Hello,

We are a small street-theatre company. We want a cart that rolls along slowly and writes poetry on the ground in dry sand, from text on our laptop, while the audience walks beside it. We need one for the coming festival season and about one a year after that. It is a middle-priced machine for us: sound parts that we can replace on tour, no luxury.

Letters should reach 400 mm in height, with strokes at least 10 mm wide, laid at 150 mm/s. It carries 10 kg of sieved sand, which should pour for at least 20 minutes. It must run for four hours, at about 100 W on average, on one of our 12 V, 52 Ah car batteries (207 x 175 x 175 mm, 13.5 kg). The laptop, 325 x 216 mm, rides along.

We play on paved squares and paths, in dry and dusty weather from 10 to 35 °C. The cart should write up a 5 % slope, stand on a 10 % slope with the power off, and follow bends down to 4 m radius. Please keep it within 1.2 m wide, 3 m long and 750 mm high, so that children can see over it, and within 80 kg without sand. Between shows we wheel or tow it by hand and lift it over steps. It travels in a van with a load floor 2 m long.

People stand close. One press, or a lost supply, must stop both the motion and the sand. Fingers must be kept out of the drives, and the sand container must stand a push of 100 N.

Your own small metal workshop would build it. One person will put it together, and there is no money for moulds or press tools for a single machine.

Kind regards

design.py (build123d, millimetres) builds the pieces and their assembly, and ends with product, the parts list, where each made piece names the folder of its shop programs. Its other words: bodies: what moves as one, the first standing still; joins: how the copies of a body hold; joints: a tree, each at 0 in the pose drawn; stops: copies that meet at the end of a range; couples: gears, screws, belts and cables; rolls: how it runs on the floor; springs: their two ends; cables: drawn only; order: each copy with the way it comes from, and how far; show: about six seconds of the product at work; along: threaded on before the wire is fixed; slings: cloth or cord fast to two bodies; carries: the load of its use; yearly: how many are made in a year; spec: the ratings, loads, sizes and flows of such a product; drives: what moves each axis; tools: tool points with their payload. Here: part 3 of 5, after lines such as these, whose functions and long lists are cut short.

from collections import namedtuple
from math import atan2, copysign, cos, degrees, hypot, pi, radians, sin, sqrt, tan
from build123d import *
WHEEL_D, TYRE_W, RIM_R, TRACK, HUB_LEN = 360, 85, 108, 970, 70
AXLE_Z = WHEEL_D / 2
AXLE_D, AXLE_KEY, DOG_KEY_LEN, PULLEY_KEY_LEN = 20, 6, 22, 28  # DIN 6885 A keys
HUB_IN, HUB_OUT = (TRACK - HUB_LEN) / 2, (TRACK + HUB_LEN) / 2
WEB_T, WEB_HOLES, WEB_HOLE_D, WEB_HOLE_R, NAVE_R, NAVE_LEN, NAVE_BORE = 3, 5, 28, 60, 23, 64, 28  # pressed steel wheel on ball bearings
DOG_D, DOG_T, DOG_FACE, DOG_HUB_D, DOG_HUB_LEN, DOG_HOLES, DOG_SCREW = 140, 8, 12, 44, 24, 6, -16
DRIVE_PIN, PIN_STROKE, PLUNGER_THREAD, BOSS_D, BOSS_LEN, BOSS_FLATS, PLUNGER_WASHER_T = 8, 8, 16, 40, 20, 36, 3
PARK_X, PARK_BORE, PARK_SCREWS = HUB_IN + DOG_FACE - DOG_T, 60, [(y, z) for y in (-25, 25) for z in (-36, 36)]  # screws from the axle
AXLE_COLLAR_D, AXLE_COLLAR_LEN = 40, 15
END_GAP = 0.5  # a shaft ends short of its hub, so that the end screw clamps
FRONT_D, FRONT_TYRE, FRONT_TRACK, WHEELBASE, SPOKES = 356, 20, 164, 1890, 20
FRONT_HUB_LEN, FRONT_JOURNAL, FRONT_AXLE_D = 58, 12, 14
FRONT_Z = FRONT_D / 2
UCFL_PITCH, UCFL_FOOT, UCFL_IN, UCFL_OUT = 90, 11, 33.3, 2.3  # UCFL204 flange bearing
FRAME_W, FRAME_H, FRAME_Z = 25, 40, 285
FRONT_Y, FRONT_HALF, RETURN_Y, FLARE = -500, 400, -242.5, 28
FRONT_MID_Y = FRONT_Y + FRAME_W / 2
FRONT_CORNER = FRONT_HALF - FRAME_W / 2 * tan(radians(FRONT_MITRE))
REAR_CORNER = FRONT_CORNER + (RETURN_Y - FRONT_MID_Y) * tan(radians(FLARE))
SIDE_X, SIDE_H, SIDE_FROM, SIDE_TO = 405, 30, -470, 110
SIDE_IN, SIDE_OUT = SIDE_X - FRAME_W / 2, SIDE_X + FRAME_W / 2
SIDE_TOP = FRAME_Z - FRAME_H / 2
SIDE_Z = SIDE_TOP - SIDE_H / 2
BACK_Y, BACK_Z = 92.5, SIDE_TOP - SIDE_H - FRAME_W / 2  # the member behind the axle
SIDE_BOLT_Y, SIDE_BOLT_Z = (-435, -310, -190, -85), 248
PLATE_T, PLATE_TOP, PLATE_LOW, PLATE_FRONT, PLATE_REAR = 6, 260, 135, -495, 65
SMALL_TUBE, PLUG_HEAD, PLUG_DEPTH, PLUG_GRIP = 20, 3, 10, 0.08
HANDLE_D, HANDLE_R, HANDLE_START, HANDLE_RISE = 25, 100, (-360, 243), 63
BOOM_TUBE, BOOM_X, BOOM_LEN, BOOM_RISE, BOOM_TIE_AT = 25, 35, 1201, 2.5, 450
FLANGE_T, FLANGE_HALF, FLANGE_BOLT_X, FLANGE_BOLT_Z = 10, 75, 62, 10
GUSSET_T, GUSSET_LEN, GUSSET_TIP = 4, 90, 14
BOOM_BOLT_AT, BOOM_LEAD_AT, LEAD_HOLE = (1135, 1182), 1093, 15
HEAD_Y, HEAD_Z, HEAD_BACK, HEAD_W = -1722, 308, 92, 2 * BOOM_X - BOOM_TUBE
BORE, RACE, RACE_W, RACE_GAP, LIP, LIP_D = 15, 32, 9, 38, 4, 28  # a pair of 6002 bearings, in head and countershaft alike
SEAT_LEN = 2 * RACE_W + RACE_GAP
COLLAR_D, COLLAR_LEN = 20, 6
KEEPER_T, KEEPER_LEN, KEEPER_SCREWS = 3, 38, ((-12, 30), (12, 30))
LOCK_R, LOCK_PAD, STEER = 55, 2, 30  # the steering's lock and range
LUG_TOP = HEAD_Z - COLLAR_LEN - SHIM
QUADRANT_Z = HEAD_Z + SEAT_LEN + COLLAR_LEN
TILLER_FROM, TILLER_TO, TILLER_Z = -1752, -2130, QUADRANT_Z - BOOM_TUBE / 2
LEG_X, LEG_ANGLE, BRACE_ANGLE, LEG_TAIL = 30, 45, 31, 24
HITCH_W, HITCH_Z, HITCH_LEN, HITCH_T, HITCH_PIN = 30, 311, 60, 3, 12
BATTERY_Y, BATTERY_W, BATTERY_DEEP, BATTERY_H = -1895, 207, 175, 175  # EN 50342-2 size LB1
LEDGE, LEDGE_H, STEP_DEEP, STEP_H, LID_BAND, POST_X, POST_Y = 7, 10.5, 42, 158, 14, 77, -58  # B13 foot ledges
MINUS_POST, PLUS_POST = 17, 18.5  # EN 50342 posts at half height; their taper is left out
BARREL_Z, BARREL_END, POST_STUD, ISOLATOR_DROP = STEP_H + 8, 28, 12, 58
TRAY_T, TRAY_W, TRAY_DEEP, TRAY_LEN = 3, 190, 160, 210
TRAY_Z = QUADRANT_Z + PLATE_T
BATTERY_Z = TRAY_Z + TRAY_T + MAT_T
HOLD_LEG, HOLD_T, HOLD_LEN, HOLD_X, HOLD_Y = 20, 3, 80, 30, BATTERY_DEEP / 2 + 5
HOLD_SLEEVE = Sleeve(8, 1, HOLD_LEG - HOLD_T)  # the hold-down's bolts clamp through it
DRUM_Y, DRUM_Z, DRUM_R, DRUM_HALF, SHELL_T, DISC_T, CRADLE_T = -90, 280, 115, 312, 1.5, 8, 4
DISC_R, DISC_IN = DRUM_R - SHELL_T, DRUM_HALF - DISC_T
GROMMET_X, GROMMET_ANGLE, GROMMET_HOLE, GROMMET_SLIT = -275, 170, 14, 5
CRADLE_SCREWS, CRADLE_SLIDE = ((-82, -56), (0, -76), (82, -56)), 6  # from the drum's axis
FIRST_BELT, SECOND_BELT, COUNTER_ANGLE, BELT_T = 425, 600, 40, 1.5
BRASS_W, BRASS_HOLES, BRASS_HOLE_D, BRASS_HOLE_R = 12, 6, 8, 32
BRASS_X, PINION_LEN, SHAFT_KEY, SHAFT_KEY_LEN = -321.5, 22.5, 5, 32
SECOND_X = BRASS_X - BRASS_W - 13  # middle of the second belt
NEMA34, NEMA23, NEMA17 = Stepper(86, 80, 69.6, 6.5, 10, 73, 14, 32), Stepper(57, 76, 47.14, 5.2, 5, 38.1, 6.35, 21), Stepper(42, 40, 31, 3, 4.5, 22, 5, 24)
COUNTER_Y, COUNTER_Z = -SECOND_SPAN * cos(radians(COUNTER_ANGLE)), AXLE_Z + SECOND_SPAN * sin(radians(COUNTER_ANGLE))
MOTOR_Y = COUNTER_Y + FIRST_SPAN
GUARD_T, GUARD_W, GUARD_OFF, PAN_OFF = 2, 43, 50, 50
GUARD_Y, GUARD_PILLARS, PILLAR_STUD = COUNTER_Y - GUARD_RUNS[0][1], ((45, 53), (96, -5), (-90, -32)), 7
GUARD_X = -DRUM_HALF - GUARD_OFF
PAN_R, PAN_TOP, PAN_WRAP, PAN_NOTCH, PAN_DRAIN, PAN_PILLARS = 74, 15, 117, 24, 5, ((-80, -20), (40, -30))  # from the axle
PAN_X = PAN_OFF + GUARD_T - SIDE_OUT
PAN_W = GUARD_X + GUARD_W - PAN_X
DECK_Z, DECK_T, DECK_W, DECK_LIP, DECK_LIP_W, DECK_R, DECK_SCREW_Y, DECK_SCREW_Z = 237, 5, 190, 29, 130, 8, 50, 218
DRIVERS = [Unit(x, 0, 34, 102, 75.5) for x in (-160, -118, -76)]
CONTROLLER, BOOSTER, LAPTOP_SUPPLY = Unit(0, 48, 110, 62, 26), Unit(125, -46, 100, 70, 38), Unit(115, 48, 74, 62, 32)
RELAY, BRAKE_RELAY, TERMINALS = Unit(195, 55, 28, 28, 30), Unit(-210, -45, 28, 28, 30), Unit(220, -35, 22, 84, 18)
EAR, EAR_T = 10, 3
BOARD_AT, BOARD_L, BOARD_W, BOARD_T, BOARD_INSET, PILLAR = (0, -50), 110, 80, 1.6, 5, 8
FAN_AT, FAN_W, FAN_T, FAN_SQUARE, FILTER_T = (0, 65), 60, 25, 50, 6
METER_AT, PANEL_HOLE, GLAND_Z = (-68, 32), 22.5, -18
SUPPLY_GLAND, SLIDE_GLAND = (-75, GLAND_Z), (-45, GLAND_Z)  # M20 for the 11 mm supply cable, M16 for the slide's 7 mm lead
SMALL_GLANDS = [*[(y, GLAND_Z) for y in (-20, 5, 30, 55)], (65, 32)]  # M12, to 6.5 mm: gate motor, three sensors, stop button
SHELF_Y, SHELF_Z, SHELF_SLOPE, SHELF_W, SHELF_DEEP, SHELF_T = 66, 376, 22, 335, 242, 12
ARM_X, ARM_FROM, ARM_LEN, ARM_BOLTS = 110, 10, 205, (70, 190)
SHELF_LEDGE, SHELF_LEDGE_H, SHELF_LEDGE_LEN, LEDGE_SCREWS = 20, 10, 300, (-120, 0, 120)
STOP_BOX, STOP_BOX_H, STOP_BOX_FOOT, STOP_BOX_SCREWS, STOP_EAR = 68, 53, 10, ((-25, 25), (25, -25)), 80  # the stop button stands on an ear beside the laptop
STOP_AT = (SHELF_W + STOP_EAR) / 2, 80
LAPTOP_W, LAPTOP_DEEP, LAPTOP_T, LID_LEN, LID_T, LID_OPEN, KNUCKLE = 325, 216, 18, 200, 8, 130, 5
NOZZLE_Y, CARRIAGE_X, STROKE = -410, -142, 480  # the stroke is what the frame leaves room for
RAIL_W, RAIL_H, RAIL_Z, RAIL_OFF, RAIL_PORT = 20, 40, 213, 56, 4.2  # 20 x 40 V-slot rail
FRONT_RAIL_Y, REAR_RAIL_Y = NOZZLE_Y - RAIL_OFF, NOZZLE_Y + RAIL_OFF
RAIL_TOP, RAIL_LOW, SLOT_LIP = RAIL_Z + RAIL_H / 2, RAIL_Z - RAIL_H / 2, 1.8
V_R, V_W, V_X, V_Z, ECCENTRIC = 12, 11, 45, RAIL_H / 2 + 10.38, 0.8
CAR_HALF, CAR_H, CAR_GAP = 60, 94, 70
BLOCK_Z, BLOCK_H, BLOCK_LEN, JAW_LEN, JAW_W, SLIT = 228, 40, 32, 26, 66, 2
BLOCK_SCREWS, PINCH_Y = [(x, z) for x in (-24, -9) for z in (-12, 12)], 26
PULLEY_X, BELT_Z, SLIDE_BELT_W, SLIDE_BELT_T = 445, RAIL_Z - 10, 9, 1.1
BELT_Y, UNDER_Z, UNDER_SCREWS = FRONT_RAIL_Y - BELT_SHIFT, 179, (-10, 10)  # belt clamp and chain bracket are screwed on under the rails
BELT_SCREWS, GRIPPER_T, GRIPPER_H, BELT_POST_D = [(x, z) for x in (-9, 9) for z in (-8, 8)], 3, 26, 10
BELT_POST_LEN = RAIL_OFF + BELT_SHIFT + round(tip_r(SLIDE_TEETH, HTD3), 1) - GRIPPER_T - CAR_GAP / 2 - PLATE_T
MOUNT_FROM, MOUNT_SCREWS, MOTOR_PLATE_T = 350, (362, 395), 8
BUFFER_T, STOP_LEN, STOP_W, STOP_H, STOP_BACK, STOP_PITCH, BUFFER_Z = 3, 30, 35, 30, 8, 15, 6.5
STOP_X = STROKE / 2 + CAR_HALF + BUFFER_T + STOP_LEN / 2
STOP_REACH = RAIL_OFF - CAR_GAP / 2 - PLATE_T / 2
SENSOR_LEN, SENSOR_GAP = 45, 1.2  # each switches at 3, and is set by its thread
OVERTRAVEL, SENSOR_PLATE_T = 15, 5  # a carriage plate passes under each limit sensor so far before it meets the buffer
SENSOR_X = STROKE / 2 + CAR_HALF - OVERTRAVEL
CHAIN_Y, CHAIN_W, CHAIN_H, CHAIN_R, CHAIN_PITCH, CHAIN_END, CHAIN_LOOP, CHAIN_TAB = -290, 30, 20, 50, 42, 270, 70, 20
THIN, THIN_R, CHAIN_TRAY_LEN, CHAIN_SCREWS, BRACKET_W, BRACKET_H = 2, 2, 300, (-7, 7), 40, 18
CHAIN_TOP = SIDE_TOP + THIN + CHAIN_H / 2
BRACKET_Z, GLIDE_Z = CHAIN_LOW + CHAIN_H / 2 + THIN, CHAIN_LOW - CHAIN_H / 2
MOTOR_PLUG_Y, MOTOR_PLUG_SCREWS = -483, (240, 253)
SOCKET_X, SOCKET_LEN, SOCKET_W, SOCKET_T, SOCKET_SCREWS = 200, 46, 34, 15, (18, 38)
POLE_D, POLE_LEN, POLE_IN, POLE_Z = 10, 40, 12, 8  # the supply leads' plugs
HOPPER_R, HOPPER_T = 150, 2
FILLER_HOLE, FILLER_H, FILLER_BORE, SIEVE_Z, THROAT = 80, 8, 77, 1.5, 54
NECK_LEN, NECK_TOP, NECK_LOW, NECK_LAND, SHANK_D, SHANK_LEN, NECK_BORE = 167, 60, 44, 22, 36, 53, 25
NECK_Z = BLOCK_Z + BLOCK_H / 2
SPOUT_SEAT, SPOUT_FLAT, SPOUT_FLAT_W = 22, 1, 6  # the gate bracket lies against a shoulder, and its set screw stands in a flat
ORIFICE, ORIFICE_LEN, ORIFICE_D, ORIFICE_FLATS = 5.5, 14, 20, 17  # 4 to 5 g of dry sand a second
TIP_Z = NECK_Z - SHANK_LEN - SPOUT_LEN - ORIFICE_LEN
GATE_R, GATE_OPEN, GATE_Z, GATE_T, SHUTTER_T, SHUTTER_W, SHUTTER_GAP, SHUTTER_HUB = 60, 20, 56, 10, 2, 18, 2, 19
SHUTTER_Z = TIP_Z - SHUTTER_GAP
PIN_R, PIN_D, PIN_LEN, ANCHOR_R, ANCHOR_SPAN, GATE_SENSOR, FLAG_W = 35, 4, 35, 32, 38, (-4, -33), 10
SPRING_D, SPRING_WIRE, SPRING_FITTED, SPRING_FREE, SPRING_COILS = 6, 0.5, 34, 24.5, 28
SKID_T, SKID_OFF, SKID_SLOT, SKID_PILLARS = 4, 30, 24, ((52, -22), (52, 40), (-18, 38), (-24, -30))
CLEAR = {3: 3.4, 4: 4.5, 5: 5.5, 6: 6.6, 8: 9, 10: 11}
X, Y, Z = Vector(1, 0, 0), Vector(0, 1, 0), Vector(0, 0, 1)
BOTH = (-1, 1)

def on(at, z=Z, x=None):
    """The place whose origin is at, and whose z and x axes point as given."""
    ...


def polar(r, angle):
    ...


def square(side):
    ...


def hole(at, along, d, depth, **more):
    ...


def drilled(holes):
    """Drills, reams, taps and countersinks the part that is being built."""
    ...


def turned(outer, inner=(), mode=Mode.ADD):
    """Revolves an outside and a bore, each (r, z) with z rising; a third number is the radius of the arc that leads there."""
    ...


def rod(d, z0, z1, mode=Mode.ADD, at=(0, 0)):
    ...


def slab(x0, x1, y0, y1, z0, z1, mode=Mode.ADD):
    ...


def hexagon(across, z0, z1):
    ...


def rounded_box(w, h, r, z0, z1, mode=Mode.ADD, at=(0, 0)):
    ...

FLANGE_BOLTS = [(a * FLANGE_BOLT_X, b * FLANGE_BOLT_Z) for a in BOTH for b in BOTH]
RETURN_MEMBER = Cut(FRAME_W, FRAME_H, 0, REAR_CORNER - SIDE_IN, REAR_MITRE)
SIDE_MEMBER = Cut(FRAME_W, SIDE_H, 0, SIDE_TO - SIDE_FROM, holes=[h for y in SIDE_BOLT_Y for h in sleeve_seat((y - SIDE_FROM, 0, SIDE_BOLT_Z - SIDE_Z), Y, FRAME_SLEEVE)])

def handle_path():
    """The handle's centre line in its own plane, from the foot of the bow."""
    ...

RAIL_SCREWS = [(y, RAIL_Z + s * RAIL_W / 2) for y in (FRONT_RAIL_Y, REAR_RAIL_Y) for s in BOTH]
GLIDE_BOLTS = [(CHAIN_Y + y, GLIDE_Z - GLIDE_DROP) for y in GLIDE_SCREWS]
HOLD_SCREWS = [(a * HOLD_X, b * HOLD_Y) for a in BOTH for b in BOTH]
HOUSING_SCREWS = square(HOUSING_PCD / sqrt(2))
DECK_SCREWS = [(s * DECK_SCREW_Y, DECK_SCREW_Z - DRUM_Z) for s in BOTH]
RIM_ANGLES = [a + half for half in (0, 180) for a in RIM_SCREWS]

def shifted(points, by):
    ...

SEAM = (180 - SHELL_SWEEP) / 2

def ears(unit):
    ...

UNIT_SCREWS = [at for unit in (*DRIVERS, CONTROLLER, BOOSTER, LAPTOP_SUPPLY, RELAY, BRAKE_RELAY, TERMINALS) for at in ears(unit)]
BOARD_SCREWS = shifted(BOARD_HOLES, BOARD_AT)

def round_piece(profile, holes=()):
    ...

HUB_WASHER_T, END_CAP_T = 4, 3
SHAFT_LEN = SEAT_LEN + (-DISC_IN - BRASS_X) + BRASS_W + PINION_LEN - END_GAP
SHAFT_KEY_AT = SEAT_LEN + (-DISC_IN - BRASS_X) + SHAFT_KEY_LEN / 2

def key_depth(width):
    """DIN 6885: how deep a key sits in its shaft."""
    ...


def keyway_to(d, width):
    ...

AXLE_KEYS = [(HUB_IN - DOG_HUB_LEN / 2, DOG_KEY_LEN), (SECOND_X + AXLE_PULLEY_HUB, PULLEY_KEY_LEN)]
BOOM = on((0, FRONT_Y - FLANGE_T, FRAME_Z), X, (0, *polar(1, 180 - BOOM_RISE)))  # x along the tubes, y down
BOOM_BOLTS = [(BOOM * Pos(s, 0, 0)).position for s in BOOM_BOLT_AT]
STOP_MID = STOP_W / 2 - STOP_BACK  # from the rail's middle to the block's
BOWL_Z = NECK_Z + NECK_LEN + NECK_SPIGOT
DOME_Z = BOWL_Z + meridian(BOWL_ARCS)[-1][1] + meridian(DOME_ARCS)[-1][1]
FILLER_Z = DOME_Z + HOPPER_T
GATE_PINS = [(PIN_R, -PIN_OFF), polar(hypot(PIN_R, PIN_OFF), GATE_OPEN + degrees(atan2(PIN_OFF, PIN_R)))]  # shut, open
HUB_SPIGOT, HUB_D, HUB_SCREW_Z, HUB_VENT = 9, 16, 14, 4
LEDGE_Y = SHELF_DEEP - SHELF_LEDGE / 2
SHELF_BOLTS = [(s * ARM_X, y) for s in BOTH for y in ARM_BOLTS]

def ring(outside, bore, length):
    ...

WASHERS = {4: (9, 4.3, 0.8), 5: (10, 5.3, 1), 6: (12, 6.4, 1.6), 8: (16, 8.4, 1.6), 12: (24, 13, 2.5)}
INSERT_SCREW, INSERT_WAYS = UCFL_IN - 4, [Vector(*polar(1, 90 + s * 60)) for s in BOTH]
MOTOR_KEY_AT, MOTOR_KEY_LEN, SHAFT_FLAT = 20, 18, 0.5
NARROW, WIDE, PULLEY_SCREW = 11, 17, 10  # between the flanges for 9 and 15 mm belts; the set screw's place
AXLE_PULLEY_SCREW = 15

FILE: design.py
def make_drag_chain():
    """Lies in XY about the middle of its loop; the long run is the fixed one."""
    upper, lower, h = CHAIN_END - CARRIAGE_X + CHAIN_LOOP, CHAIN_LOOP, CHAIN_H / 2
    with BuildPart() as p:
        for half, wide, mode in ((h, CHAIN_W, Mode.ADD), (h - THIN, CHAIN_W - 6, Mode.SUBTRACT)):
            with BuildSketch():
                Circle(CHAIN_R + half)
                Circle(CHAIN_R - half, mode=Mode.SUBTRACT)
                Rectangle(2 * CHAIN_R, 4 * CHAIN_R, align=(Align.MIN, Align.CENTER), mode=Mode.SUBTRACT)
                for length, y in ((upper, CHAIN_R), (lower, -CHAIN_R)):
                    with Locations((length / 2, y)):
                        Rectangle(length, 2 * half)
            extrude(amount=wide / 2, both=True, mode=mode)
        windows = [Pos(x, CHAIN_R) for x in range(CHAIN_PITCH // 2, upper - 10, CHAIN_PITCH)] + [Pos(CHAIN_PITCH / 2, -CHAIN_R)]
        windows += [Rot(Z=a) * Pos(0, CHAIN_R) for a in (22.5, 67.5, 112.5, 157.5)]
        with Locations(windows):
            Box(CHAIN_PITCH / 2, CHAIN_H + 6, CHAIN_W - 6, mode=Mode.SUBTRACT)
        for end, y in ((upper, CHAIN_R - h), (lower, h - CHAIN_R - THIN)):
            slab(end, end + CHAIN_TAB, y, y + THIN, -CHAIN_W / 2, CHAIN_W / 2)
            drilled([hole((end + CHAIN_TAB / 2, y, z), Y, CLEAR[4], 6) for z in CHAIN_SCREWS])
    return p.part


def make_sensor():
    """M8 x 1 inductive switch; its face is z = 0."""
    return ring(8, 0, SENSOR_LEN)


ANCHOR_GROOVE = (GATE_Z - SHUTTER_Z) / 2


def make_spring_anchor():
    g = ANCHOR_GROOVE
    with BuildPart() as p:
        turned([(1.5, -5), (1.5, 0), (2, 0), (2, g - 1), (1.2, g - 0.6), (1.2, g + 0.6), (2, g + 1), (2, g + 3.2), (3.5, g + 3.2), (3.5, g + 4.7)])
        hexagon(5.5, 0, 3)
    return p.part


HITCH_INSERT = 11.5


def make_hitch_knob():
    with BuildPart() as p:
        turned([(10, 0), (12, 2), (12, 9), (7, 14, 5)])
        rod(10, 0, HITCH_INSERT, Mode.SUBTRACT)
    return p.part


def make_battery():
    """The lid overhangs the case, most at the rear; the foot ledges are notched for the hold-downs."""
    case, lid = BATTERY_DEEP - 2 * LEDGE, BATTERY_DEEP - LEDGE + 1
    with BuildPart() as p:
        rounded_box(BATTERY_W - 8, BATTERY_DEEP, 3, 0, LEDGE_H)
        with Locations((0, 0, LEDGE_H)), GridLocations(20, BATTERY_DEEP, 5, 2):
            Box(6, 2 * LEDGE, 8, mode=Mode.SUBTRACT)
        rounded_box(BATTERY_W - 4, case, 5, 0, STEP_H - LID_BAND)
        rounded_box(BATTERY_W, lid, 5, STEP_H - LID_BAND, STEP_H, at=(0, (BATTERY_DEEP - lid) / 2))
        rounded_box(BATTERY_W - 4, case - STEP_DEEP - 6, 5, STEP_H, BATTERY_H, at=(0, STEP_DEEP / 2 - 3))
        rounded_box(50, STEP_DEEP, 4, STEP_H, BATTERY_H - 3, at=(16, POST_Y + 5))
        for s, post in zip(BOTH, (MINUS_POST, PLUS_POST)):
            rod(post, STEP_H, BATTERY_H, at=(s * POST_X, POST_Y))
    return p.part


def post_clamp(post, stud=0):
    """A slit brass collar with its pinch bolt; toward +y it has a cable barrel, or a boss with an M8 stud."""
    with BuildPart() as p:
        rod(27, 0, 12)
        slab(-8, 8, -24, 0, 0, 12)
        with Locations(on((0, BARREL_END - 9, 6), Y)):
            Cylinder(5.5, 18)
            Cylinder(4, 18 + 2 * stud)
        rod(post, 0, 12, Mode.SUBTRACT)
        slab(-1, 1, -24, 0, 0, 12, Mode.SUBTRACT)
        with Locations(on((0, -18, 6), X)):
            Cylinder(3, 24)
    return p.part


def make_isolator():
    """A fused isolator that hangs beside the battery on the stud of its own post clamp, whose boss ends at the origin."""
    with BuildPart() as p:
        rounded_box(32, 40, 5, -ISOLATOR_DROP, 36 - ISOLATOR_DROP, at=(17, 0))
        slab(3, 15, -6, 6, 30 - ISOLATOR_DROP, 0)
        with Locations(on((9.5, 0, 0), X)):
            Cylinder(6.5, 19)
        with Locations(on((36, 0, 18 - ISOLATOR_DROP), X)):
            Cylinder(12, 6)
        slab(39, 49, -3, 3, 6 - ISOLATOR_DROP, 30 - ISOLATOR_DROP)
        drilled([hole((0, 0, 0), X, 8, POST_STUD + 5)])
    return p.part


def deck_unit(unit, fins=0):
    """A case on the deck, with a screw ear at each end and so many cooling grooves in its top."""
    with BuildPart() as p:
        rounded_box(unit.wide, unit.long, 2, 0, unit.high)
        rounded_box(unit.wide, unit.long + 2 * EAR, 2, 0, EAR_T)
        for _, y in ears(unit):
            rod(CLEAR[4], 0, EAR_T, Mode.SUBTRACT, (0, y - unit.y))
        if fins:
            with Locations((0, 0, unit.high)), GridLocations(0, unit.long / (fins + 1), 1, fins):
                Box(unit.wide, 4, 12, mode=Mode.SUBTRACT)
    return p.part


DRIVER_PLUG_H, DRIVER_PLUG_Y = 10, 26


def make_driver_plug():
    with BuildPart() as p:
        slab(-5, 5, -16, 16, 0, DRIVER_PLUG_H)
        with Locations(on((5, 0, 5), X, Y)), GridLocations(5.08, 0, 6, 1):
            Cylinder(1.7, 3, mode=Mode.SUBTRACT)
    return p.part


def make_fan():
    with BuildPart() as p:
        rounded_box(FAN_W, FAN_W, 4, 0, FAN_T)
        rod(FAN_W - 4, 0, FAN_T, Mode.SUBTRACT)
        rod(26, 2, FAN_T)
        with Locations((0, 0, FAN_T / 2)), PolarLocations(20, 7):
            Box(18, 1.5, 14, rotation=(45, 0, 0))
        for at in square(FAN_SQUARE):
            rod(4.3, 0, FAN_T, Mode.SUBTRACT, at)
    return p.part


def make_fan_filter():
    with BuildPart() as p:
        rounded_box(FAN_W, FAN_W, 4, 0, FILTER_T)
        with GridLocations(0, 6, 1, 7):
            Box(42, 3.5, 2 * FILTER_T, mode=Mode.SUBTRACT)
        for at in square(FAN_SQUARE):
            rod(CLEAR[4], 0, FILTER_T, Mode.SUBTRACT, at)
    return p.part


PANEL_STEM = 18


STOP_NIPPLE, STOP_NIPPLE_Z = 16, 20


def make_stop_box():
    """The stop button's case, with a well for each screw and a gland in its side."""
    with BuildPart() as p:
        rounded_box(STOP_BOX, STOP_BOX, 6, 0, STOP_BOX_H)
        fillet(p.edges().group_by(Axis.Z)[-1], 2)
        with Locations(on(((STOP_BOX + STOP_NIPPLE) / 2, 0, STOP_NIPPLE_Z), X)):
            Cylinder(8, STOP_NIPPLE)
        rod(22, STOP_BOX_H - PANEL_STEM, STOP_BOX_H, Mode.SUBTRACT)
        for at in STOP_BOX_SCREWS:
            rod(CLEAR[4], 0, STOP_BOX_H, Mode.SUBTRACT, at)
            rod(9, STOP_BOX_FOOT, STOP_BOX_H, Mode.SUBTRACT, at)
    return p.part


def make_stop_button():
    return round_piece(([(11, -PANEL_STEM), (11, 0), (15, 0), (15, 8), (11, 8), (11, 16), (20, 16), (20, 22), (8, 29, 18)], []))


def make_voltmeter():
    return round_piece(([(11, -PANEL_STEM), (11, 0), (14.5, 0), (14.5, 7), (13, 9)], []))


CONTACT_LEN = 36


def make_contact_block():
    """Screws onto the 22 mm stem of a panel device from behind."""
    with BuildPart() as p:
        rod(30, 0, 12)
        rounded_box(28, 28, 3, 12, CONTACT_LEN)
        rod(22, 0, 12, Mode.SUBTRACT)
    return p.part


def make_boom_socket():
    """One pole is male and one female, so that the leads can't be swapped"""
    with BuildPart() as p:
        slab(0, SOCKET_LEN, -SOCKET_W / 2, SOCKET_W / 2, 0, SOCKET_T)
        chamfer(p.edges().filter_by(Axis.X), 2)
        for x in SOCKET_SCREWS:
            rod(CLEAR[4], 0, SOCKET_T, Mode.SUBTRACT, (x, 0))
        with Locations([on((0, s * POLE_Z, SOCKET_T / 2), X) for s in BOTH]):
            Cylinder(POLE_D / 2, 2 * POLE_IN, mode=Mode.SUBTRACT)
    return p.part


JUNCTION_T = 22


def make_motor_plug():
    """The white housing in which the slide motor's lead is plugged; its origin is its lower screw."""
    with BuildPart() as p:
        rounded_box(24, 58, 5, 0, JUNCTION_T, at=(0, 21))
        fillet(p.edges().group_by(Axis.Z)[-1], 2)
        for z in MOTOR_PLUG_SCREWS:
            rod(CLEAR[4], 0, JUNCTION_T, Mode.SUBTRACT, (0, z - MOTOR_PLUG_SCREWS[0]))
            rod(8, 10, JUNCTION_T, Mode.SUBTRACT, (0, z - MOTOR_PLUG_SCREWS[0]))
    return p.part


HINGE_HALF = 120


def make_laptop():
    """The base, about its hinge line."""
    top, back = -LID_T / 2, -KNUCKLE
    with BuildPart() as p:
        rounded_box(LAPTOP_W, LAPTOP_DEEP, 8, top - LAPTOP_T + LID_T / 2, top, at=(0, LAPTOP_DEEP / 2 + back))
        with Locations(on((0, 0, 0), X)):
            Cylinder(KNUCKLE + 4, LAPTOP_W, mode=Mode.SUBTRACT)
        for s in BOTH:
            slab(s * HINGE_HALF, s * (HINGE_HALF + 20), -KNUCKLE, KNUCKLE, top - 8, 0)
            with Locations(on((s * (HINGE_HALF + 10), 0, 0), X)):
                Cylinder(KNUCKLE, 20)
        with Locations(on((0, 0, 0), X)):
            Cylinder(2, 2 * HINGE_HALF)
        with Locations((0, 78, top)), GridLocations(0, 19, 1, 5):
            Box(280, 16, 2, mode=Mode.SUBTRACT)
        slab(-40, 40, 145, 195, top - 0.6, top, Mode.SUBTRACT)
    return p.part


def make_laptop_lid():
    """As if shut, about its hinge line."""
    with BuildPart() as p:
        rounded_box(LAPTOP_W, LID_LEN - 8, 6, -LID_T / 2, LID_T / 2, at=(0, LID_LEN / 2 + 4))
        slab(0.1 - HINGE_HALF, HINGE_HALF - 0.1, 0, 10, -LID_T / 2, LID_T / 2)
        with Locations(on((0, 0, 0), X)):
            Cylinder(KNUCKLE, 2 * HINGE_HALF - 0.2)
            Cylinder(2, LAPTOP_W, mode=Mode.SUBTRACT)
        slab(-150, 150, 22, LID_LEN - 12, -LID_T / 2, 1 - LID_T / 2, Mode.SUBTRACT)
    return p.part


# ======== Where the copies stand. Of a pair, the first is on the near side (-x).
def upright(x, y, z):
    """For what is drawn as seen from the side: its x is the cart's y, its y is up."""
    return on((x, y, z), X, Y)


def outboard(x, y, z):
    """For what sits on a drive shaft: its z points to the near side, its key is up."""
    return on((x, y, z), -X, Z)


def on_deck(x, y, lift=0):
    return Pos(x, DRUM_Y + y, DECK_Z + lift)


def on_panel(y, z, out=0, way=1):
    return on((DRUM_HALF + out, DRUM_Y + y, DRUM_Z + z), X * way, Y)


def on_drum(x, angle):
    outward = Vector(0, *polar(1, angle))
    return on(Vector(x, DRUM_Y, DRUM_Z) + outward * DRUM_R, outward, X)


def on_carriage(x, side, out, z, way=1):
    """On the front (side -1) or rear plate, so far out from its inner face."""
    return on((CARRIAGE_X + x, NOZZLE_Y + side * (CAR_GAP / 2 + out), z), Y * side * way, X)


def key_at(shaft, d, width, along):
    return shaft * Pos(d / 2 - key_depth(width), 0, along)


FLIP, ALONG, BACKWARD = Rot(X=180), Rot(Y=90), Rot(Y=-90)  # z turned to -z, to +x and to -x
AXLE, COUNTER, MOTOR = on((0, 0, AXLE_Z), X, Z), outboard(SEAT_LEN - DISC_IN, COUNTER_Y, COUNTER_Z), outboard(-DISC_IN, MOTOR_Y, COUNTER_Z)
SOCKET_PAD = on((SOCKET_X, FRONT_Y + FRAME_W, FRAME_Z), Y, X)
POLE_Y = FRONT_Y + FRAME_W + PLATE_T + SOCKET_T / 2
FIRST_X = BRASS_X - BRASS_W / 2
BEARINGS = [on((s * SIDE_OUT, 0, AXLE_Z), X * -s, Y * s) for s in BOTH]
SIDES = [on((s * SIDE_X, SIDE_FROM, SIDE_Z), Z, Y) for s in BOTH]
BACK = Pos(0, BACK_Y, BACK_Z)
RETURNS = [on((s * REAR_CORNER, RETURN_Y, FRAME_Z), Z * s, X * -s) for s in BOTH]
HANDLES = [upright(s * (SIDE_IN - HANDLE_D / 2), *HANDLE_START) for s in BOTH]
HANDLE_END = on(handle_path() @ 1, handle_path() % 1)
SHELF = Pos(0, SHELF_Y, SHELF_Z) * Rot(X=-SHELF_SLOPE)
ARMS = [SHELF * on((s * ARM_X, ARM_FROM, -SHELF_T - SMALL_TUBE / 2), Z, Y) for s in BOTH]
LAPTOP = SHELF * Pos(0, SHELF_DEEP - SHELF_LEDGE - LAPTOP_DEEP + KNUCKLE, LAPTOP_T)
BOOMS = [BOOM * Pos(0, 0, s * BOOM_X) for s in BOTH]
HEAD = Pos(0, HEAD_Y, HEAD_Z)
LOCK = Pos(0, HEAD_Y + LOCK_R, 0)
LEGS = [on((s * LEG_X, -WHEELBASE, FRONT_Z), X, (0, *polar(1, LEG_ANGLE))) for s in BOTH]
BRACE_AT = on((0, -WHEELBASE, FRONT_Z), X, (0, *polar(1, 180 - BRACE_ANGLE)))
TILLER_AT = on((0, TILLER_FROM, TILLER_Z), Z, -Y)
HITCH = Pos(0, TILLER_TO - HITCH_W / 2, HITCH_Z)
FRONT_HUBS = [on((s * FRONT_TRACK / 2, -WHEELBASE, FRONT_Z), X * s, Z) for s in BOTH]
REAR_HUBS = [on((s * TRACK / 2, 0, AXLE_Z), X * s, Z) for s in BOTH]
PLUNGERS = [at * Pos(WEB_HOLE_R, 0, WEB_T / 2 + PLUNGER_WASHER_T) for at in REAR_HUBS[::-1]]  # here the far one, which drives, is first; the near one parks
KEY_TOP = AXLE_Z + AXLE_D / 2 + AXLE_KEY - key_depth(AXLE_KEY)
STOP_STATION = SHELF * Pos(*STOP_AT)
TRAY, BATTERY = Pos(0, BATTERY_Y, TRAY_Z + TRAY_T), Pos(0, BATTERY_Y, BATTERY_Z)
V_WHEELS = [(s * V_X, side, RAIL_Z + up * V_Z) for side in BOTH for up in (1, -1) for s in BOTH]
V_MID = RAIL_OFF - CAR_GAP / 2
NOZZLE = Pos(CARRIAGE_X, NOZZLE_Y, 0)
GATE = NOZZLE * Pos(-GATE_R, 0, 0)
SKID_Z = GATE_Z - SKID_OFF - SKID_T
GRIPPER_OUT = PLATE_T + BELT_POST_LEN + GRIPPER_T
SLIDE_MOTOR, IDLER = Pos(PULLEY_X, BELT_Y, RAIL_LOW - MOTOR_PLATE_T), Pos(-PULLEY_X, BELT_Y, RAIL_LOW - PLATE_T)
MOUNTS = [on((s * x, FRONT_RAIL_Y, RAIL_LOW - t), -Z) for s, t in zip(BOTH, (PLATE_T, MOTOR_PLATE_T)) for x in MOUNT_SCREWS]
IDLER_LEN = 2 * (BELT_Z - RAIL_LOW)
STOP_Y, STOP_TOP, SENSOR_Z = REAR_RAIL_Y - STOP_REACH, RAIL_TOP + STOP_H, RAIL_Z + CAR_H / 2 + SENSOR_GAP
STOP_SCREWS = [s * STOP_X + t * STOP_PITCH / 2 for s in BOTH for t in BOTH]
RACES = [HEAD, HEAD * Pos(0, 0, RACE_W + RACE_GAP), COUNTER, COUNTER * Pos(0, 0, RACE_W + RACE_GAP)]
PLATE_OUT = SIDE_OUT + PLATE_T
CHAIN_FEET = [at * Pos(CHAIN_TAB / 2, y, 0) for at in (Pos(CHAIN_END, CHAIN_Y, SIDE_TOP), Pos(CARRIAGE_X, CHAIN_Y, BRACKET_Z) * FLIP) for y in CHAIN_SCREWS]
CROSS_FRONT, SUPPLY_X, SLIDE_LEAD_Z, MINUS_LEAD_X, PLUS_TIE_Y = RETURN_Y - FRAME_W / 2, 378, 237, -30, 50

PLACES = {
    # frame
    "Front member": [Pos(0, FRONT_MID_Y, FRAME_Z)],
    "Flare member": [on((s * FRONT_CORNER, FRONT_MID_Y, FRAME_Z), Z * s, (*polar(1, 90 - s * FLARE), 0)) for s in BOTH],
    "Return member": RETURNS,
    "Side member": SIDES,
    "Cross member": [Pos(0, RETURN_Y, SIDE_Z)],
    "Back member": [BACK],
    "Handle": HANDLES,
    "Cradle": [upright(x, DRUM_Y, DRUM_Z) for x in (-DRUM_HALF - CRADLE_T, DRUM_HALF)],
    "Socket pad": [SOCKET_PAD],
    "Shelf post": [on((s * ARM_X, BACK_Y, BACK_Z + FRAME_W / 2), -X, Z) for s in BOTH],
    "Shelf arm": ARMS,
    "Frame sleeve": [*[on((s * SIDE_X, y, SIDE_BOLT_Z), X) for s in BOTH for y in SIDE_BOLT_Y], *[on((x, FRONT_MID_Y, FRAME_Z + z), Y) for x, z in FLANGE_BOLTS]],
    "Shelf sleeve": [SHELF * Pos(*at, -SHELF_T - SMALL_TUBE / 2) for at in SHELF_BOLTS],
    "Round plug": [at * on((0, 0, 0), (*polar(-1, HANDLE_RISE), 0)) for at in HANDLES],
    "Grip": [at * HANDLE_END for at in HANDLES],
    "Return plug": [at * on((RETURN_MEMBER.end, 0, 0), X, Y) for at in RETURNS],
    "Side plug": [at * on((end, 0, 0), X * way, Y) for at in SIDES for end, way in ((0, -1), (SIDE_MEMBER.end, 1))],
    "Square plug": [*[BACK * on((s * SIDE_OUT, 0, 0), X * s, Y) for s in BOTH], *[at * Pos(BOOM_LEN, 0, 0) * ALONG for at in BOOMS], TILLER_AT * BACKWARD],
    "Small plug": [*[at * Pos(ARM_LEN, 0, 0) * ALONG for at in ARMS], *[at * BACKWARD for at in ARMS], *[at * Pos(-LEG_TAIL, 0, 0) * BACKWARD for at in (*LEGS, BRACE_AT)]],
    "Side plate": [upright(x, 0, AXLE_Z) for x in (-PLATE_OUT, SIDE_OUT)],
    "Side bolt": [on((s * PLATE_OUT, y, SIDE_BOLT_Z), X * s) for s in BOTH for y in SIDE_BOLT_Y],
    "Side nut": [on((s * SIDE_IN, y, SIDE_BOLT_Z), X * -s) for s in BOTH for y in SIDE_BOLT_Y],
    # rear axle
    "Rear axle": [AXLE],
    "Flange bearing": BEARINGS,
    "Bearing insert": BEARINGS,
    "Insert screw": [at * on(way * (AXLE_D / 2 + 5) + Z * INSERT_SCREW, way) for at in BEARINGS for way in INSERT_WAYS],
    "Bearing bolt": [at * Pos(s * UCFL_PITCH / 2, 0, -PLATE_T) * FLIP for at in BEARINGS for s in BOTH],
    "Bearing nut": [at * Pos(s * UCFL_PITCH / 2, 0, UCFL_FOOT) for at in BEARINGS for s in BOTH],
    "Dog key": [key_at(AXLE, AXLE_D, AXLE_KEY, AXLE_KEYS[0][0])],
    "Pulley key": [key_at(AXLE, AXLE_D, AXLE_KEY, AXLE_KEYS[1][0])],
    "Axle pulley": [AXLE * Pos(0, 0, SECOND_X)],
    "Axle pulley screw": [Pos(SECOND_X + AXLE_PULLEY_SCREW, 0, KEY_TOP + 8)],
    "Axle collar": [REAR_HUBS[0] * Pos(0, 0, -HUB_LEN / 2 - AXLE_COLLAR_LEN)],
    "Dog plate": [AXLE * Pos(0, 0, HUB_IN)],
    "Dog screw": [Pos(HUB_IN + DOG_SCREW, 0, KEY_TOP + 8)],
    "Rear wheel": REAR_HUBS,
    "Rear tyre": REAR_HUBS,
    "Rear hub sleeve": REAR_HUBS,
    "Pin boss": [at * Pos(0, 0, -PLUNGER_WASHER_T - WEB_T) for at in PLUNGERS],
    "Plunger washer": [at * Pos(0, 0, -PLUNGER_WASHER_T) for at in PLUNGERS],
    "Plunger": PLUNGERS,
    "Drive pin": [PLUNGERS[0], PLUNGERS[1] * Pos(0, 0, PIN_STROKE)],
    "Parking plate": [outboard(-PARK_X, 0, AXLE_Z)],
    "Parking spacer": [outboard(-PLATE_OUT, y, AXLE_Z + z) for y, z in PARK_SCREWS],
    "Parking screw": [outboard(-PARK_X - DOG_T, y, AXLE_Z + z) for y, z in PARK_SCREWS],
    "Hub washer": [at * Pos(0, 0, HUB_LEN / 2) for at in REAR_HUBS],
    "Hub bolt": [at * Pos(0, 0, HUB_LEN / 2 + HUB_WASHER_T) for at in REAR_HUBS],
    # drum and reduction
    "Drive disc": [upright(-DRUM_HALF, DRUM_Y, DRUM_Z)],
    "Panel disc": [upright(DISC_IN, DRUM_Y, DRUM_Z)],
    "Hood": [Pos(0, DRUM_Y, DRUM_Z) * Rot(X=90 + SEAM)],
    "Tub": [Pos(0, DRUM_Y, DRUM_Z) * Rot(X=270 + SEAM)],
    "Seam seal": [Pos(0, DRUM_Y, DRUM_Z) * Rot(X=a) for a in (0, 180)],
    "Shell screw": [on_drum(s * (DRUM_HALF - DISC_T / 2), a) for a in RIM_ANGLES for s in BOTH],

    "Hood grommet": [on_drum(GROMMET_X, GROMMET_ANGLE)],
    "Cradle washer": [on((s * (DRUM_HALF + CRADLE_T), DRUM_Y + y, DRUM_Z + z), X * s) for s in BOTH for y, z in CRADLE_SCREWS],
    "Cradle screw": [on((s * (DRUM_HALF + CRADLE_T + WASHERS[6][2]), DRUM_Y + y, DRUM_Z + z), X * s) for s in BOTH for y, z in CRADLE_SCREWS],
    "Deck": [on_deck(0, 0) * FLIP],
    "Deck screw": [on((s * (DISC_IN - DECK_T), DRUM_Y + y, DECK_SCREW_Z), X * -s) for s in BOTH for y, _ in DECK_SCREWS],
    "Drive motor": [MOTOR],
    "Drive rotor": [MOTOR],
    "Drive motor washer": [MOTOR * Pos(*at, DISC_T) for at in square(NEMA34.square)],
    "Drive motor screw": [MOTOR * Pos(*at, DISC_T + WASHERS[6][2]) for at in square(NEMA34.square)],
    "Drive motor nut": [MOTOR * Pos(*at, -NEMA34.flange) * FLIP for at in square(NEMA34.square)],
    "Motor key": [key_at(MOTOR, NEMA34.shaft, SHAFT_KEY, MOTOR_KEY_AT)],
    "Motor pulley": [outboard(FIRST_X, MOTOR_Y, COUNTER_Z)],
    "Motor pulley screw": [Pos(FIRST_X + PULLEY_SCREW, MOTOR_Y, COUNTER_Z + keyway_to(NEMA34.shaft, SHAFT_KEY) - 0.3 + 5)],
    "Bearing housing": [COUNTER * Pos(0, 0, -LIP)],
    "Housing screw": [COUNTER * Pos(*at, SEAT_LEN + DISC_T) for at in HOUSING_SCREWS],
    "Outer ring": RACES,
    "Inner ring": RACES,
    "Outer spacer": [at * Pos(0, 0, RACE_W) for at in (HEAD, COUNTER)],
    "Inner spacer": [at * Pos(0, 0, RACE_W) for at in (HEAD, COUNTER)],
    "Countershaft": [COUNTER],
    "Shaft collar": [COUNTER * Pos(0, 0, SEAT_LEN)],
    "Shaft key": [key_at(COUNTER, BORE, SHAFT_KEY, SHAFT_KEY_AT)],
    "Brass pulley": [outboard(BRASS_X, COUNTER_Y, COUNTER_Z)],
    "Pinion": [outboard(SECOND_X, COUNTER_Y, COUNTER_Z)],
    "End cap": [*[at * Pos(0, 0, FRONT_HUB_LEN / 2) for at in FRONT_HUBS], COUNTER * Pos(0, 0, SHAFT_LEN + END_GAP)],
    "End screw": [*[at * Pos(0, 0, FRONT_HUB_LEN / 2 + END_CAP_T) for at in FRONT_HUBS], COUNTER * Pos(0, 0, SHAFT_LEN + END_GAP + END_CAP_T)],
    "First belt": [on((FIRST_X, MOTOR_Y, COUNTER_Z), X, -Y)],
    "Second belt": [on((SECOND_X, COUNTER_Y, COUNTER_Z), X, (0, *polar(1, -COUNTER_ANGLE)))],
    "Guard pillar": [on((-DRUM_HALF, DRUM_Y + y, DRUM_Z + z), -X, Y) for y, z in GUARD_PILLARS],
    "Guard rim": [on((GUARD_X + GUARD_W / 2, GUARD_Y, COUNTER_Z), Y, Z)],
    "Guard face": [outboard(GUARD_X, GUARD_Y, COUNTER_Z)],
    "Guard cheek": [outboard(GUARD_X + GUARD_W + GUARD_T, GUARD_Y, COUNTER_Z)],
    "Guard screw": [outboard(GUARD_X - GUARD_T, DRUM_Y + y, DRUM_Z + z) for y, z in GUARD_PILLARS],
    "Pan rim": [on((PAN_X + PAN_W / 2, PAN_R, AXLE_Z), -Y, -Z)],
    "Pan side": [on((x, PAN_R, AXLE_Z), -X, -Z) for x in (PAN_X, PAN_X + PAN_W + GUARD_T)],
    "Pan pillar": [outboard(PAN_X - GUARD_T, y, AXLE_Z + z) for y, z in PAN_PILLARS],
    "Pan nut": [upright(PAN_X, y, AXLE_Z + z) for y, z in PAN_PILLARS],
    "Pan screw": [outboard(-PLATE_OUT, y, AXLE_Z + z) for y, z in PAN_PILLARS],
    # electrics
    "Driver": [on_deck(u.x, u.y) for u in DRIVERS],
    "Driver plug": [on_deck(u.x, s * DRIVER_PLUG_Y, u.high) for u in DRIVERS for s in BOTH],
    "Controller": [on_deck(*CONTROLLER[:2])],
    "Motor converter": [on_deck(*BOOSTER[:2])],
    "Laptop converter": [on_deck(*LAPTOP_SUPPLY[:2])],
    "Relay": [on_deck(*RELAY[:2])],
    "Brake relay": [on_deck(*BRAKE_RELAY[:2])],
    "Fuse block": [on_deck(*TERMINALS[:2])],
    "Unit screw": [on_deck(*at, EAR_T) for at in UNIT_SCREWS],
    "Board pillar": [on_deck(*at) for at in BOARD_SCREWS],
    "Buffer board": [on_deck(*BOARD_AT, PILLAR)],
    "Board screw": [on_deck(*at, PILLAR + BOARD_T) for at in BOARD_SCREWS],
    "Fan": [on_panel(*FAN_AT, -DISC_T, -1)],
    "Fan filter": [on_panel(*FAN_AT)],
    "Fan screw": [on_panel(*at, FILTER_T) for at in shifted(square(FAN_SQUARE), FAN_AT)],
    "Fan nut": [on_panel(*at, -DISC_T - FAN_T, -1) for at in shifted(square(FAN_SQUARE), FAN_AT)],
    "Voltmeter": [on_panel(*METER_AT)],
    "Contact block": [on_panel(*METER_AT, -DISC_T, -1)],
    "Supply gland": [on_panel(*SUPPLY_GLAND)],
    "Slide gland": [on_panel(*SLIDE_GLAND)],
    "Gland": [on_panel(*at) for at in SMALL_GLANDS],
    "Boom socket": [SOCKET_PAD * Pos(0, 0, PLATE_T)],
    "Socket screw": [SOCKET_PAD * Pos(x, 0, PLATE_T + SOCKET_T) for x in SOCKET_SCREWS],
    "Plus plug": [on((SOCKET_X + POLE_IN, POLE_Y, FRAME_Z + POLE_Z), -X)],
    "Minus plug": [on((SOCKET_X + POLE_IN, POLE_Y, FRAME_Z - POLE_Z), -X)],
    "Cable tie": [*[on((x, CROSS_FRONT, SIDE_Z), -Y, X) for x in (-300, -20, 260)], on((SUPPLY_X, RETURN_Y, SIDE_TOP), Z, Y), on((PLATE_OUT, -395, SLIDE_LEAD_Z), X, Y),
                  on((BOOM_TUBE / 2, BATTERY_Y + PLUS_TIE_Y, TILLER_Z), X, Y), TRAY * on((MINUS_LEAD_X, HOLD_Y + HOLD_LEG / 2, HOLD_LEG / 2), Y, Z)],
    "Motor plug": [upright(PLATE_OUT, MOTOR_PLUG_Y, MOTOR_PLUG_SCREWS[0])],
    "Motor plug screw": [upright(PLATE_OUT + 10, MOTOR_PLUG_Y, z) for z in MOTOR_PLUG_SCREWS],
    # shelf
    "Shelf": [SHELF],
    "Shelf bolt": [SHELF * Pos(*at) for at in SHELF_BOLTS],
    "Shelf nut": [SHELF * Pos(*at, -SHELF_T - SMALL_TUBE) * FLIP for at in SHELF_BOLTS],
    "Shelf ledge": [SHELF * Pos(0, LEDGE_Y, SHELF_LEDGE_H / 2)],
    "Ledge screw": [SHELF * Pos(x, LEDGE_Y, -SHELF_T) * FLIP for x in LEDGE_SCREWS],
    "Stop box": [STOP_STATION],
    "Stop button": [STOP_STATION * Pos(0, 0, STOP_BOX_H)],
    "Stop box screw": [STOP_STATION * Pos(*at, STOP_BOX_FOOT) for at in STOP_BOX_SCREWS],
    "Stop box washer": [STOP_STATION * Pos(*at, -SHELF_T) * FLIP for at in STOP_BOX_SCREWS],
    "Stop box nut": [STOP_STATION * Pos(*at, -SHELF_T - WASHERS[4][2]) * FLIP for at in STOP_BOX_SCREWS],
    "Laptop": [LAPTOP],
    "Laptop lid": [LAPTOP * Rot(X=LID_OPEN)],
    # gantry
    "Front rail": [Pos(0, FRONT_RAIL_Y, RAIL_Z)],
    "Rear rail": [Pos(0, REAR_RAIL_Y, RAIL_Z)],
    "Rail screw": [on((s * PLATE_OUT, y, z), X * s) for s in BOTH for y, z in RAIL_SCREWS],
    "T-nut": [*[on((s * x, FRONT_RAIL_Y, RAIL_LOW + SLOT_LIP), -Z, X) for s in BOTH for x in MOUNT_SCREWS], *[Pos(x, REAR_RAIL_Y, RAIL_TOP - SLOT_LIP) for x in STOP_SCREWS]],
    "Motor plate": [SLIDE_MOTOR],
    "Idler plate": [IDLER * Rot(Z=180)],
    "Mount washer": MOUNTS,
    "Mount screw": [at * Pos(0, 0, WASHERS[5][2]) for at in MOUNTS[:2]],
    "Motor plate screw": [at * Pos(0, 0, WASHERS[5][2]) for at in MOUNTS[2:]],
    "Slide motor": [SLIDE_MOTOR],
    "Slide rotor": [SLIDE_MOTOR],
    "Slide motor washer": [SLIDE_MOTOR * Pos(*at, -NEMA23.flange) * FLIP for at in square(NEMA23.square)],
    "Slide motor screw": [SLIDE_MOTOR * Pos(*at, -NEMA23.flange - WASHERS[5][2]) * FLIP for at in square(NEMA23.square)],
    "Slide pulley": [Pos(PULLEY_X, BELT_Y, BELT_Z)],
    "Slide pulley screw": [on((PULLEY_X + NEMA23.shaft / 2 - SHAFT_FLAT + 6, BELT_Y, BELT_Z - PULLEY_SCREW), X)],
    "Idler": [Pos(-PULLEY_X, BELT_Y, BELT_Z)],
    "Idler sleeve": [Pos(-PULLEY_X, BELT_Y, BELT_Z)],
    "Slide belt": [Pos(-PULLEY_X, BELT_Y, BELT_Z)],
    "Stop block": [Pos(s * STOP_X, REAR_RAIL_Y - STOP_MID, RAIL_TOP + STOP_H / 2) for s in BOTH],
    "Sensor plate": [on((s * STOP_X, REAR_RAIL_Y - STOP_MID, STOP_TOP + SENSOR_PLATE_T * (s < 0)), Z * s, X * s) for s in BOTH],
    "Stop screw": [Pos(x, REAR_RAIL_Y, STOP_TOP + SENSOR_PLATE_T) for x in STOP_SCREWS],
    "Buffer": [on((s * (STOP_X - STOP_LEN / 2), STOP_Y, RAIL_TOP + BUFFER_Z), X * s) for s in BOTH],
    "Sensor": [*[Pos(s * SENSOR_X, STOP_Y, SENSOR_Z) for s in BOTH], GATE * Pos(*GATE_SENSOR, SHUTTER_Z + SENSOR_GAP)],
    "Sensor nut": [*[Pos(s * SENSOR_X, STOP_Y, STOP_TOP + SENSOR_PLATE_T) for s in BOTH], GATE * Pos(*GATE_SENSOR, GATE_Z + GATE_T)],
    "Chain tray": [Pos(0, RETURN_Y, SIDE_TOP)],
    "Drag chain": [on((CARRIAGE_X - CHAIN_LOOP, CHAIN_Y, CHAIN_TOP - CHAIN_R), -Y, X)],
    "Chain screw": [at * Pos(0, 0, 2 * THIN) for at in CHAIN_FEET],
    "Chain nut": [at * FLIP for at in CHAIN_FEET],
    "Chain shelf": [Pos(0, CHAIN_Y, GLIDE_Z) * FLIP],
    "Chain shelf screw": [on((s * PLATE_OUT, y, z), X * s) for s in BOTH for y, z in GLIDE_BOLTS],
    "Chain shelf nut": [on((s * (SIDE_OUT - THIN), y, z), X * -s) for s in BOTH for y, z in GLIDE_BOLTS],
    # carriage
    "Carriage plate": [on_carriage(0, -1, 0, RAIL_Z), on_carriage(0, 1, PLATE_T, RAIL_Z, -1)],
    "V-wheel": [on_carriage(x, side, V_MID, z) for x, side, z in V_WHEELS],
    "V-wheel sleeve": [on_carriage(x, side, V_MID, z) for x, side, z in V_WHEELS],
    "Wheel spacer": [on_carriage(x, side, PLATE_T, z) for x, side, z in V_WHEELS if z > RAIL_Z],
    "Eccentric": [on_carriage(x, side, PLATE_T, z) * Rot(Z=180 * (x < 0)) * Pos(-ECCENTRIC, 0, 0) for x, side, z in V_WHEELS if z < RAIL_Z],
    "Wheel bolt": [*[on_carriage(x, side, V_MID + V_W / 2, z) for x, side, z in V_WHEELS], IDLER * Pos(0, 0, PLATE_T + IDLER_LEN)],
    "Wheel washer": [on_carriage(x, side, 0, z, -1) for x, side, z in V_WHEELS if z < RAIL_Z],  # they span the eccentrics' wide holes
    "Wheel nut": [*[on_carriage(x, side, -WASHERS[5][2] if z < RAIL_Z else 0, z, -1) for x, side, z in V_WHEELS], IDLER * FLIP],
    "Clamp block": [NOZZLE * Pos(0, 0, BLOCK_Z)],
    "Block screw": [on_carriage(x, side, PLATE_T, BLOCK_Z + z) for side in BOTH for x, z in BLOCK_SCREWS],
    "Pinch screw": [NOZZLE * on((JAW_LEN, PINCH_Y, BLOCK_Z), X)],
    "Belt post": [on_carriage(x, -1, PLATE_T, UNDER_Z) for x in UNDER_SCREWS],
    "Post screw": [on_carriage(x, -1, GRIPPER_OUT, UNDER_Z) for x in UNDER_SCREWS],
    "Belt clamp": [on_carriage(0, -1, GRIPPER_OUT, BELT_Z, -1)],
    "Belt cover": [on_carriage(0, -1, GRIPPER_OUT + SLIDE_BELT_T, BELT_Z)],
    "Belt screw": [on_carriage(x, -1, GRIPPER_OUT + SLIDE_BELT_T + GRIPPER_T, BELT_Z + z) for x, z in BELT_SCREWS],
    "Chain bracket": [on((CARRIAGE_X, NOZZLE_Y + CAR_GAP / 2 + PLATE_T, BRACKET_Z), -Z, Y)],
    "Bracket screw": [on_carriage(x, 1, PLATE_T + THIN, UNDER_Z) for x in UNDER_SCREWS],
    # hopper and gate
    "Neck": [NOZZLE * Pos(0, 0, NECK_Z)],
    "Neck cup": [NOZZLE * Pos(0, 0, BOWL_Z - HOPPER_T) * FLIP],
    "Hopper bowl": [NOZZLE * Pos(0, 0, BOWL_Z)],
    "Hopper dome": [NOZZLE * Pos(0, 0, DOME_Z) * FLIP],
    "Filler": [NOZZLE * Pos(0, 0, FILLER_Z)],
    "Sieve": [NOZZLE * Pos(0, 0, FILLER_Z + SIEVE_Z)],
    "Hopper lid": [NOZZLE * Pos(0, 0, FILLER_Z + FILLER_H)],
    "Spout": [NOZZLE * Pos(0, 0, NECK_Z - SHANK_LEN)],
    "Orifice": [NOZZLE * Pos(0, 0, TIP_Z + ORIFICE_LEN)],
    "Gate bracket": [GATE * Pos(0, 0, GATE_Z)],
    "Gate bracket screw": [GATE * on((GATE_R + SPOUT_SEAT / 2 - SPOUT_FLAT + 8, 0, GATE_Z + GATE_T / 2), X)],
    "Gate motor": [GATE * on((0, 0, GATE_Z + GATE_T), -Z, Y)],
    "Gate rotor": [GATE * on((0, 0, GATE_Z + GATE_T), -Z, Y)],
    "Gate motor screw": [GATE * Pos(*at, GATE_Z) * FLIP for at in square(NEMA17.square)],
    "Gate pin": [GATE * Pos(*at, GATE_Z + GATE_T - PIN_LEN) for at in GATE_PINS],
    "Shutter": [GATE * Pos(0, 0, SHUTTER_Z - SHUTTER_T)],
    "Shutter hub": [GATE * Pos(0, 0, SHUTTER_Z)],
    "Shutter screw": [GATE * on((0, HUB_D / 2, SHUTTER_Z + HUB_SCREW_Z), Y)],
    "Spring anchor": [GATE * Pos(-ANCHOR_R, 0, SHUTTER_Z), GATE * Pos(-ANCHOR_R, ANCHOR_SPAN, GATE_Z) * FLIP],
    "Anchor nut": [GATE * Pos(-ANCHOR_R, 0, SHUTTER_Z - SHUTTER_T) * FLIP],
    "Gate spring": [GATE * on((-ANCHOR_R, (ANCHOR_SPAN - SPRING_FITTED) / 2, SHUTTER_Z + ANCHOR_GROOVE), Y)],
    "Skid pillar": [GATE * Pos(*at, GATE_Z) * FLIP for at in SKID_PILLARS],
    "Skid": [GATE * Pos(0, 0, SKID_Z)],
    "Skid screw": [GATE * Pos(*at, SKID_Z) * FLIP for at in SKID_PILLARS],
    # boom and head
    "Boom flange": [on((0, FRONT_Y, FRAME_Z), -Y, X)],
    "Boom tube": BOOMS,
    "Boom tie": [BOOM * Pos(BOOM_TIE_AT, 0, 0) * ALONG],
    "Boom gusset": [upright(x, FRONT_Y - FLANGE_T, FRAME_Z) for x in (-HEAD_W / 2, HEAD_W / 2 - GUSSET_T)],
    "Boom sleeve": [at * Pos(s, 0, 0) for at in BOOMS for s in BOOM_BOLT_AT],
    "Lead bush": [on((s * BOOM_X, FRONT_Y + FRAME_W, FRAME_Z), Y) for s in BOTH],
    "Boom grommet": [at * on((BOOM_LEAD_AT, BOOM_TUBE / 2, 0), Y) for at in BOOMS],
    "Flange bolt": [on((x, FRONT_Y - FLANGE_T, FRAME_Z + z), -Y) for x, z in FLANGE_BOLTS],
    "Flange nut": [on((x, FRONT_Y + FRAME_W, FRAME_Z + z), Y) for x, z in FLANGE_BOLTS],
    "Head block": [HEAD],
    "Head washer": [on(at + X * (BOOM_X + BOOM_TUBE / 2), X) for at in BOOM_BOLTS],
    "Head bolt": [on(at - X * (BOOM_X + BOOM_TUBE / 2), -X) for at in BOOM_BOLTS],
    "Head nut": [on(at + X * (BOOM_X + BOOM_TUBE / 2 + WASHERS[8][2]), X) for at in BOOM_BOLTS],
    "Bearing keeper": [HEAD * Pos(0, 0, -KEEPER_T)],
    "Keeper screw": [HEAD * Pos(*at, -KEEPER_T) * FLIP for at in KEEPER_SCREWS],
    "Head shim": [Pos(0, HEAD_Y, LUG_TOP)],
    "Head collar": [HEAD * Pos(0, 0, z) for z in (-COLLAR_LEN, SEAT_LEN)],
    "Kingpin": [Pos(0, HEAD_Y, TRAY_Z) * FLIP],
    "Kingpin washer": [Pos(0, HEAD_Y, LUG_TOP - PLATE_T) * FLIP],
    "Kingpin nut": [Pos(0, HEAD_Y, LUG_TOP - PLATE_T - WASHERS[12][2]) * FLIP],
    "Lock washer": [LOCK * Pos(0, 0, QUADRANT_Z - LOCK_PAD)],
    "Lock bolt washer": [LOCK * Pos(0, 0, TRAY_Z)],
    "Lock lever": [LOCK * Pos(0, 0, TRAY_Z + WASHERS[8][2]) * Rot(Z=75)],
    # fork
    "Quadrant": [Pos(0, HEAD_Y, QUADRANT_Z)],
    "Fork lug": [Pos(0, HEAD_Y, LUG_TOP - PLATE_T)],
    "Fork post": [on((0, TILLER_FROM - 15, LUG_TOP), X, Z)],
    "Tiller": [TILLER_AT],
    "Fork leg": LEGS,
    "Brace": [BRACE_AT],
    "Front axle": [on((0, -WHEELBASE, FRONT_Z), X)],
    "Hitch socket": [HITCH * on((0, 0, 0), X, Z)],
    "Hitch plate": [HITCH * Pos(0, 0, z) for z in (-HITCH_T, HITCH_LEN)],
    "Hitch pin": [HITCH * Pos(0, 0, HITCH_LEN + HITCH_T) * FLIP],
    "Hitch knob": [HITCH * Pos(0, 0, -HITCH_T) * FLIP],
    "Front wheel": FRONT_HUBS,
    "Front tyre": FRONT_HUBS,
    "Front hub sleeve": FRONT_HUBS,
    "Battery tray": [TRAY * Pos(0, 0, -TRAY_T)],
    "Battery mat": [TRAY],
    "Battery": [BATTERY],
    "Hold-down": [TRAY * on((0, s * (HOLD_Y + HOLD_LEG / 2), HOLD_LEG), -Z, X * s) for s in BOTH],
    "Hold-down sleeve": [TRAY * Pos(*at, HOLD_SLEEVE.length / 2) for at in HOLD_SCREWS],
    "Hold-down bolt": [TRAY * Pos(*at, HOLD_LEG) for at in HOLD_SCREWS],
    "Hold-down nut": [TRAY * Pos(*at, -TRAY_T) * FLIP for at in HOLD_SCREWS],
    "Minus clamp": [BATTERY * Pos(-POST_X, POST_Y, BARREL_Z - 6) * Rot(Z=-90)],
    "Plus clamp": [BATTERY * Pos(POST_X, POST_Y, BARREL_Z - 6) * Rot(Z=-90)],
    "Isolator": [BATTERY * Pos(POST_X + BARREL_END, POST_Y, BARREL_Z)],
}
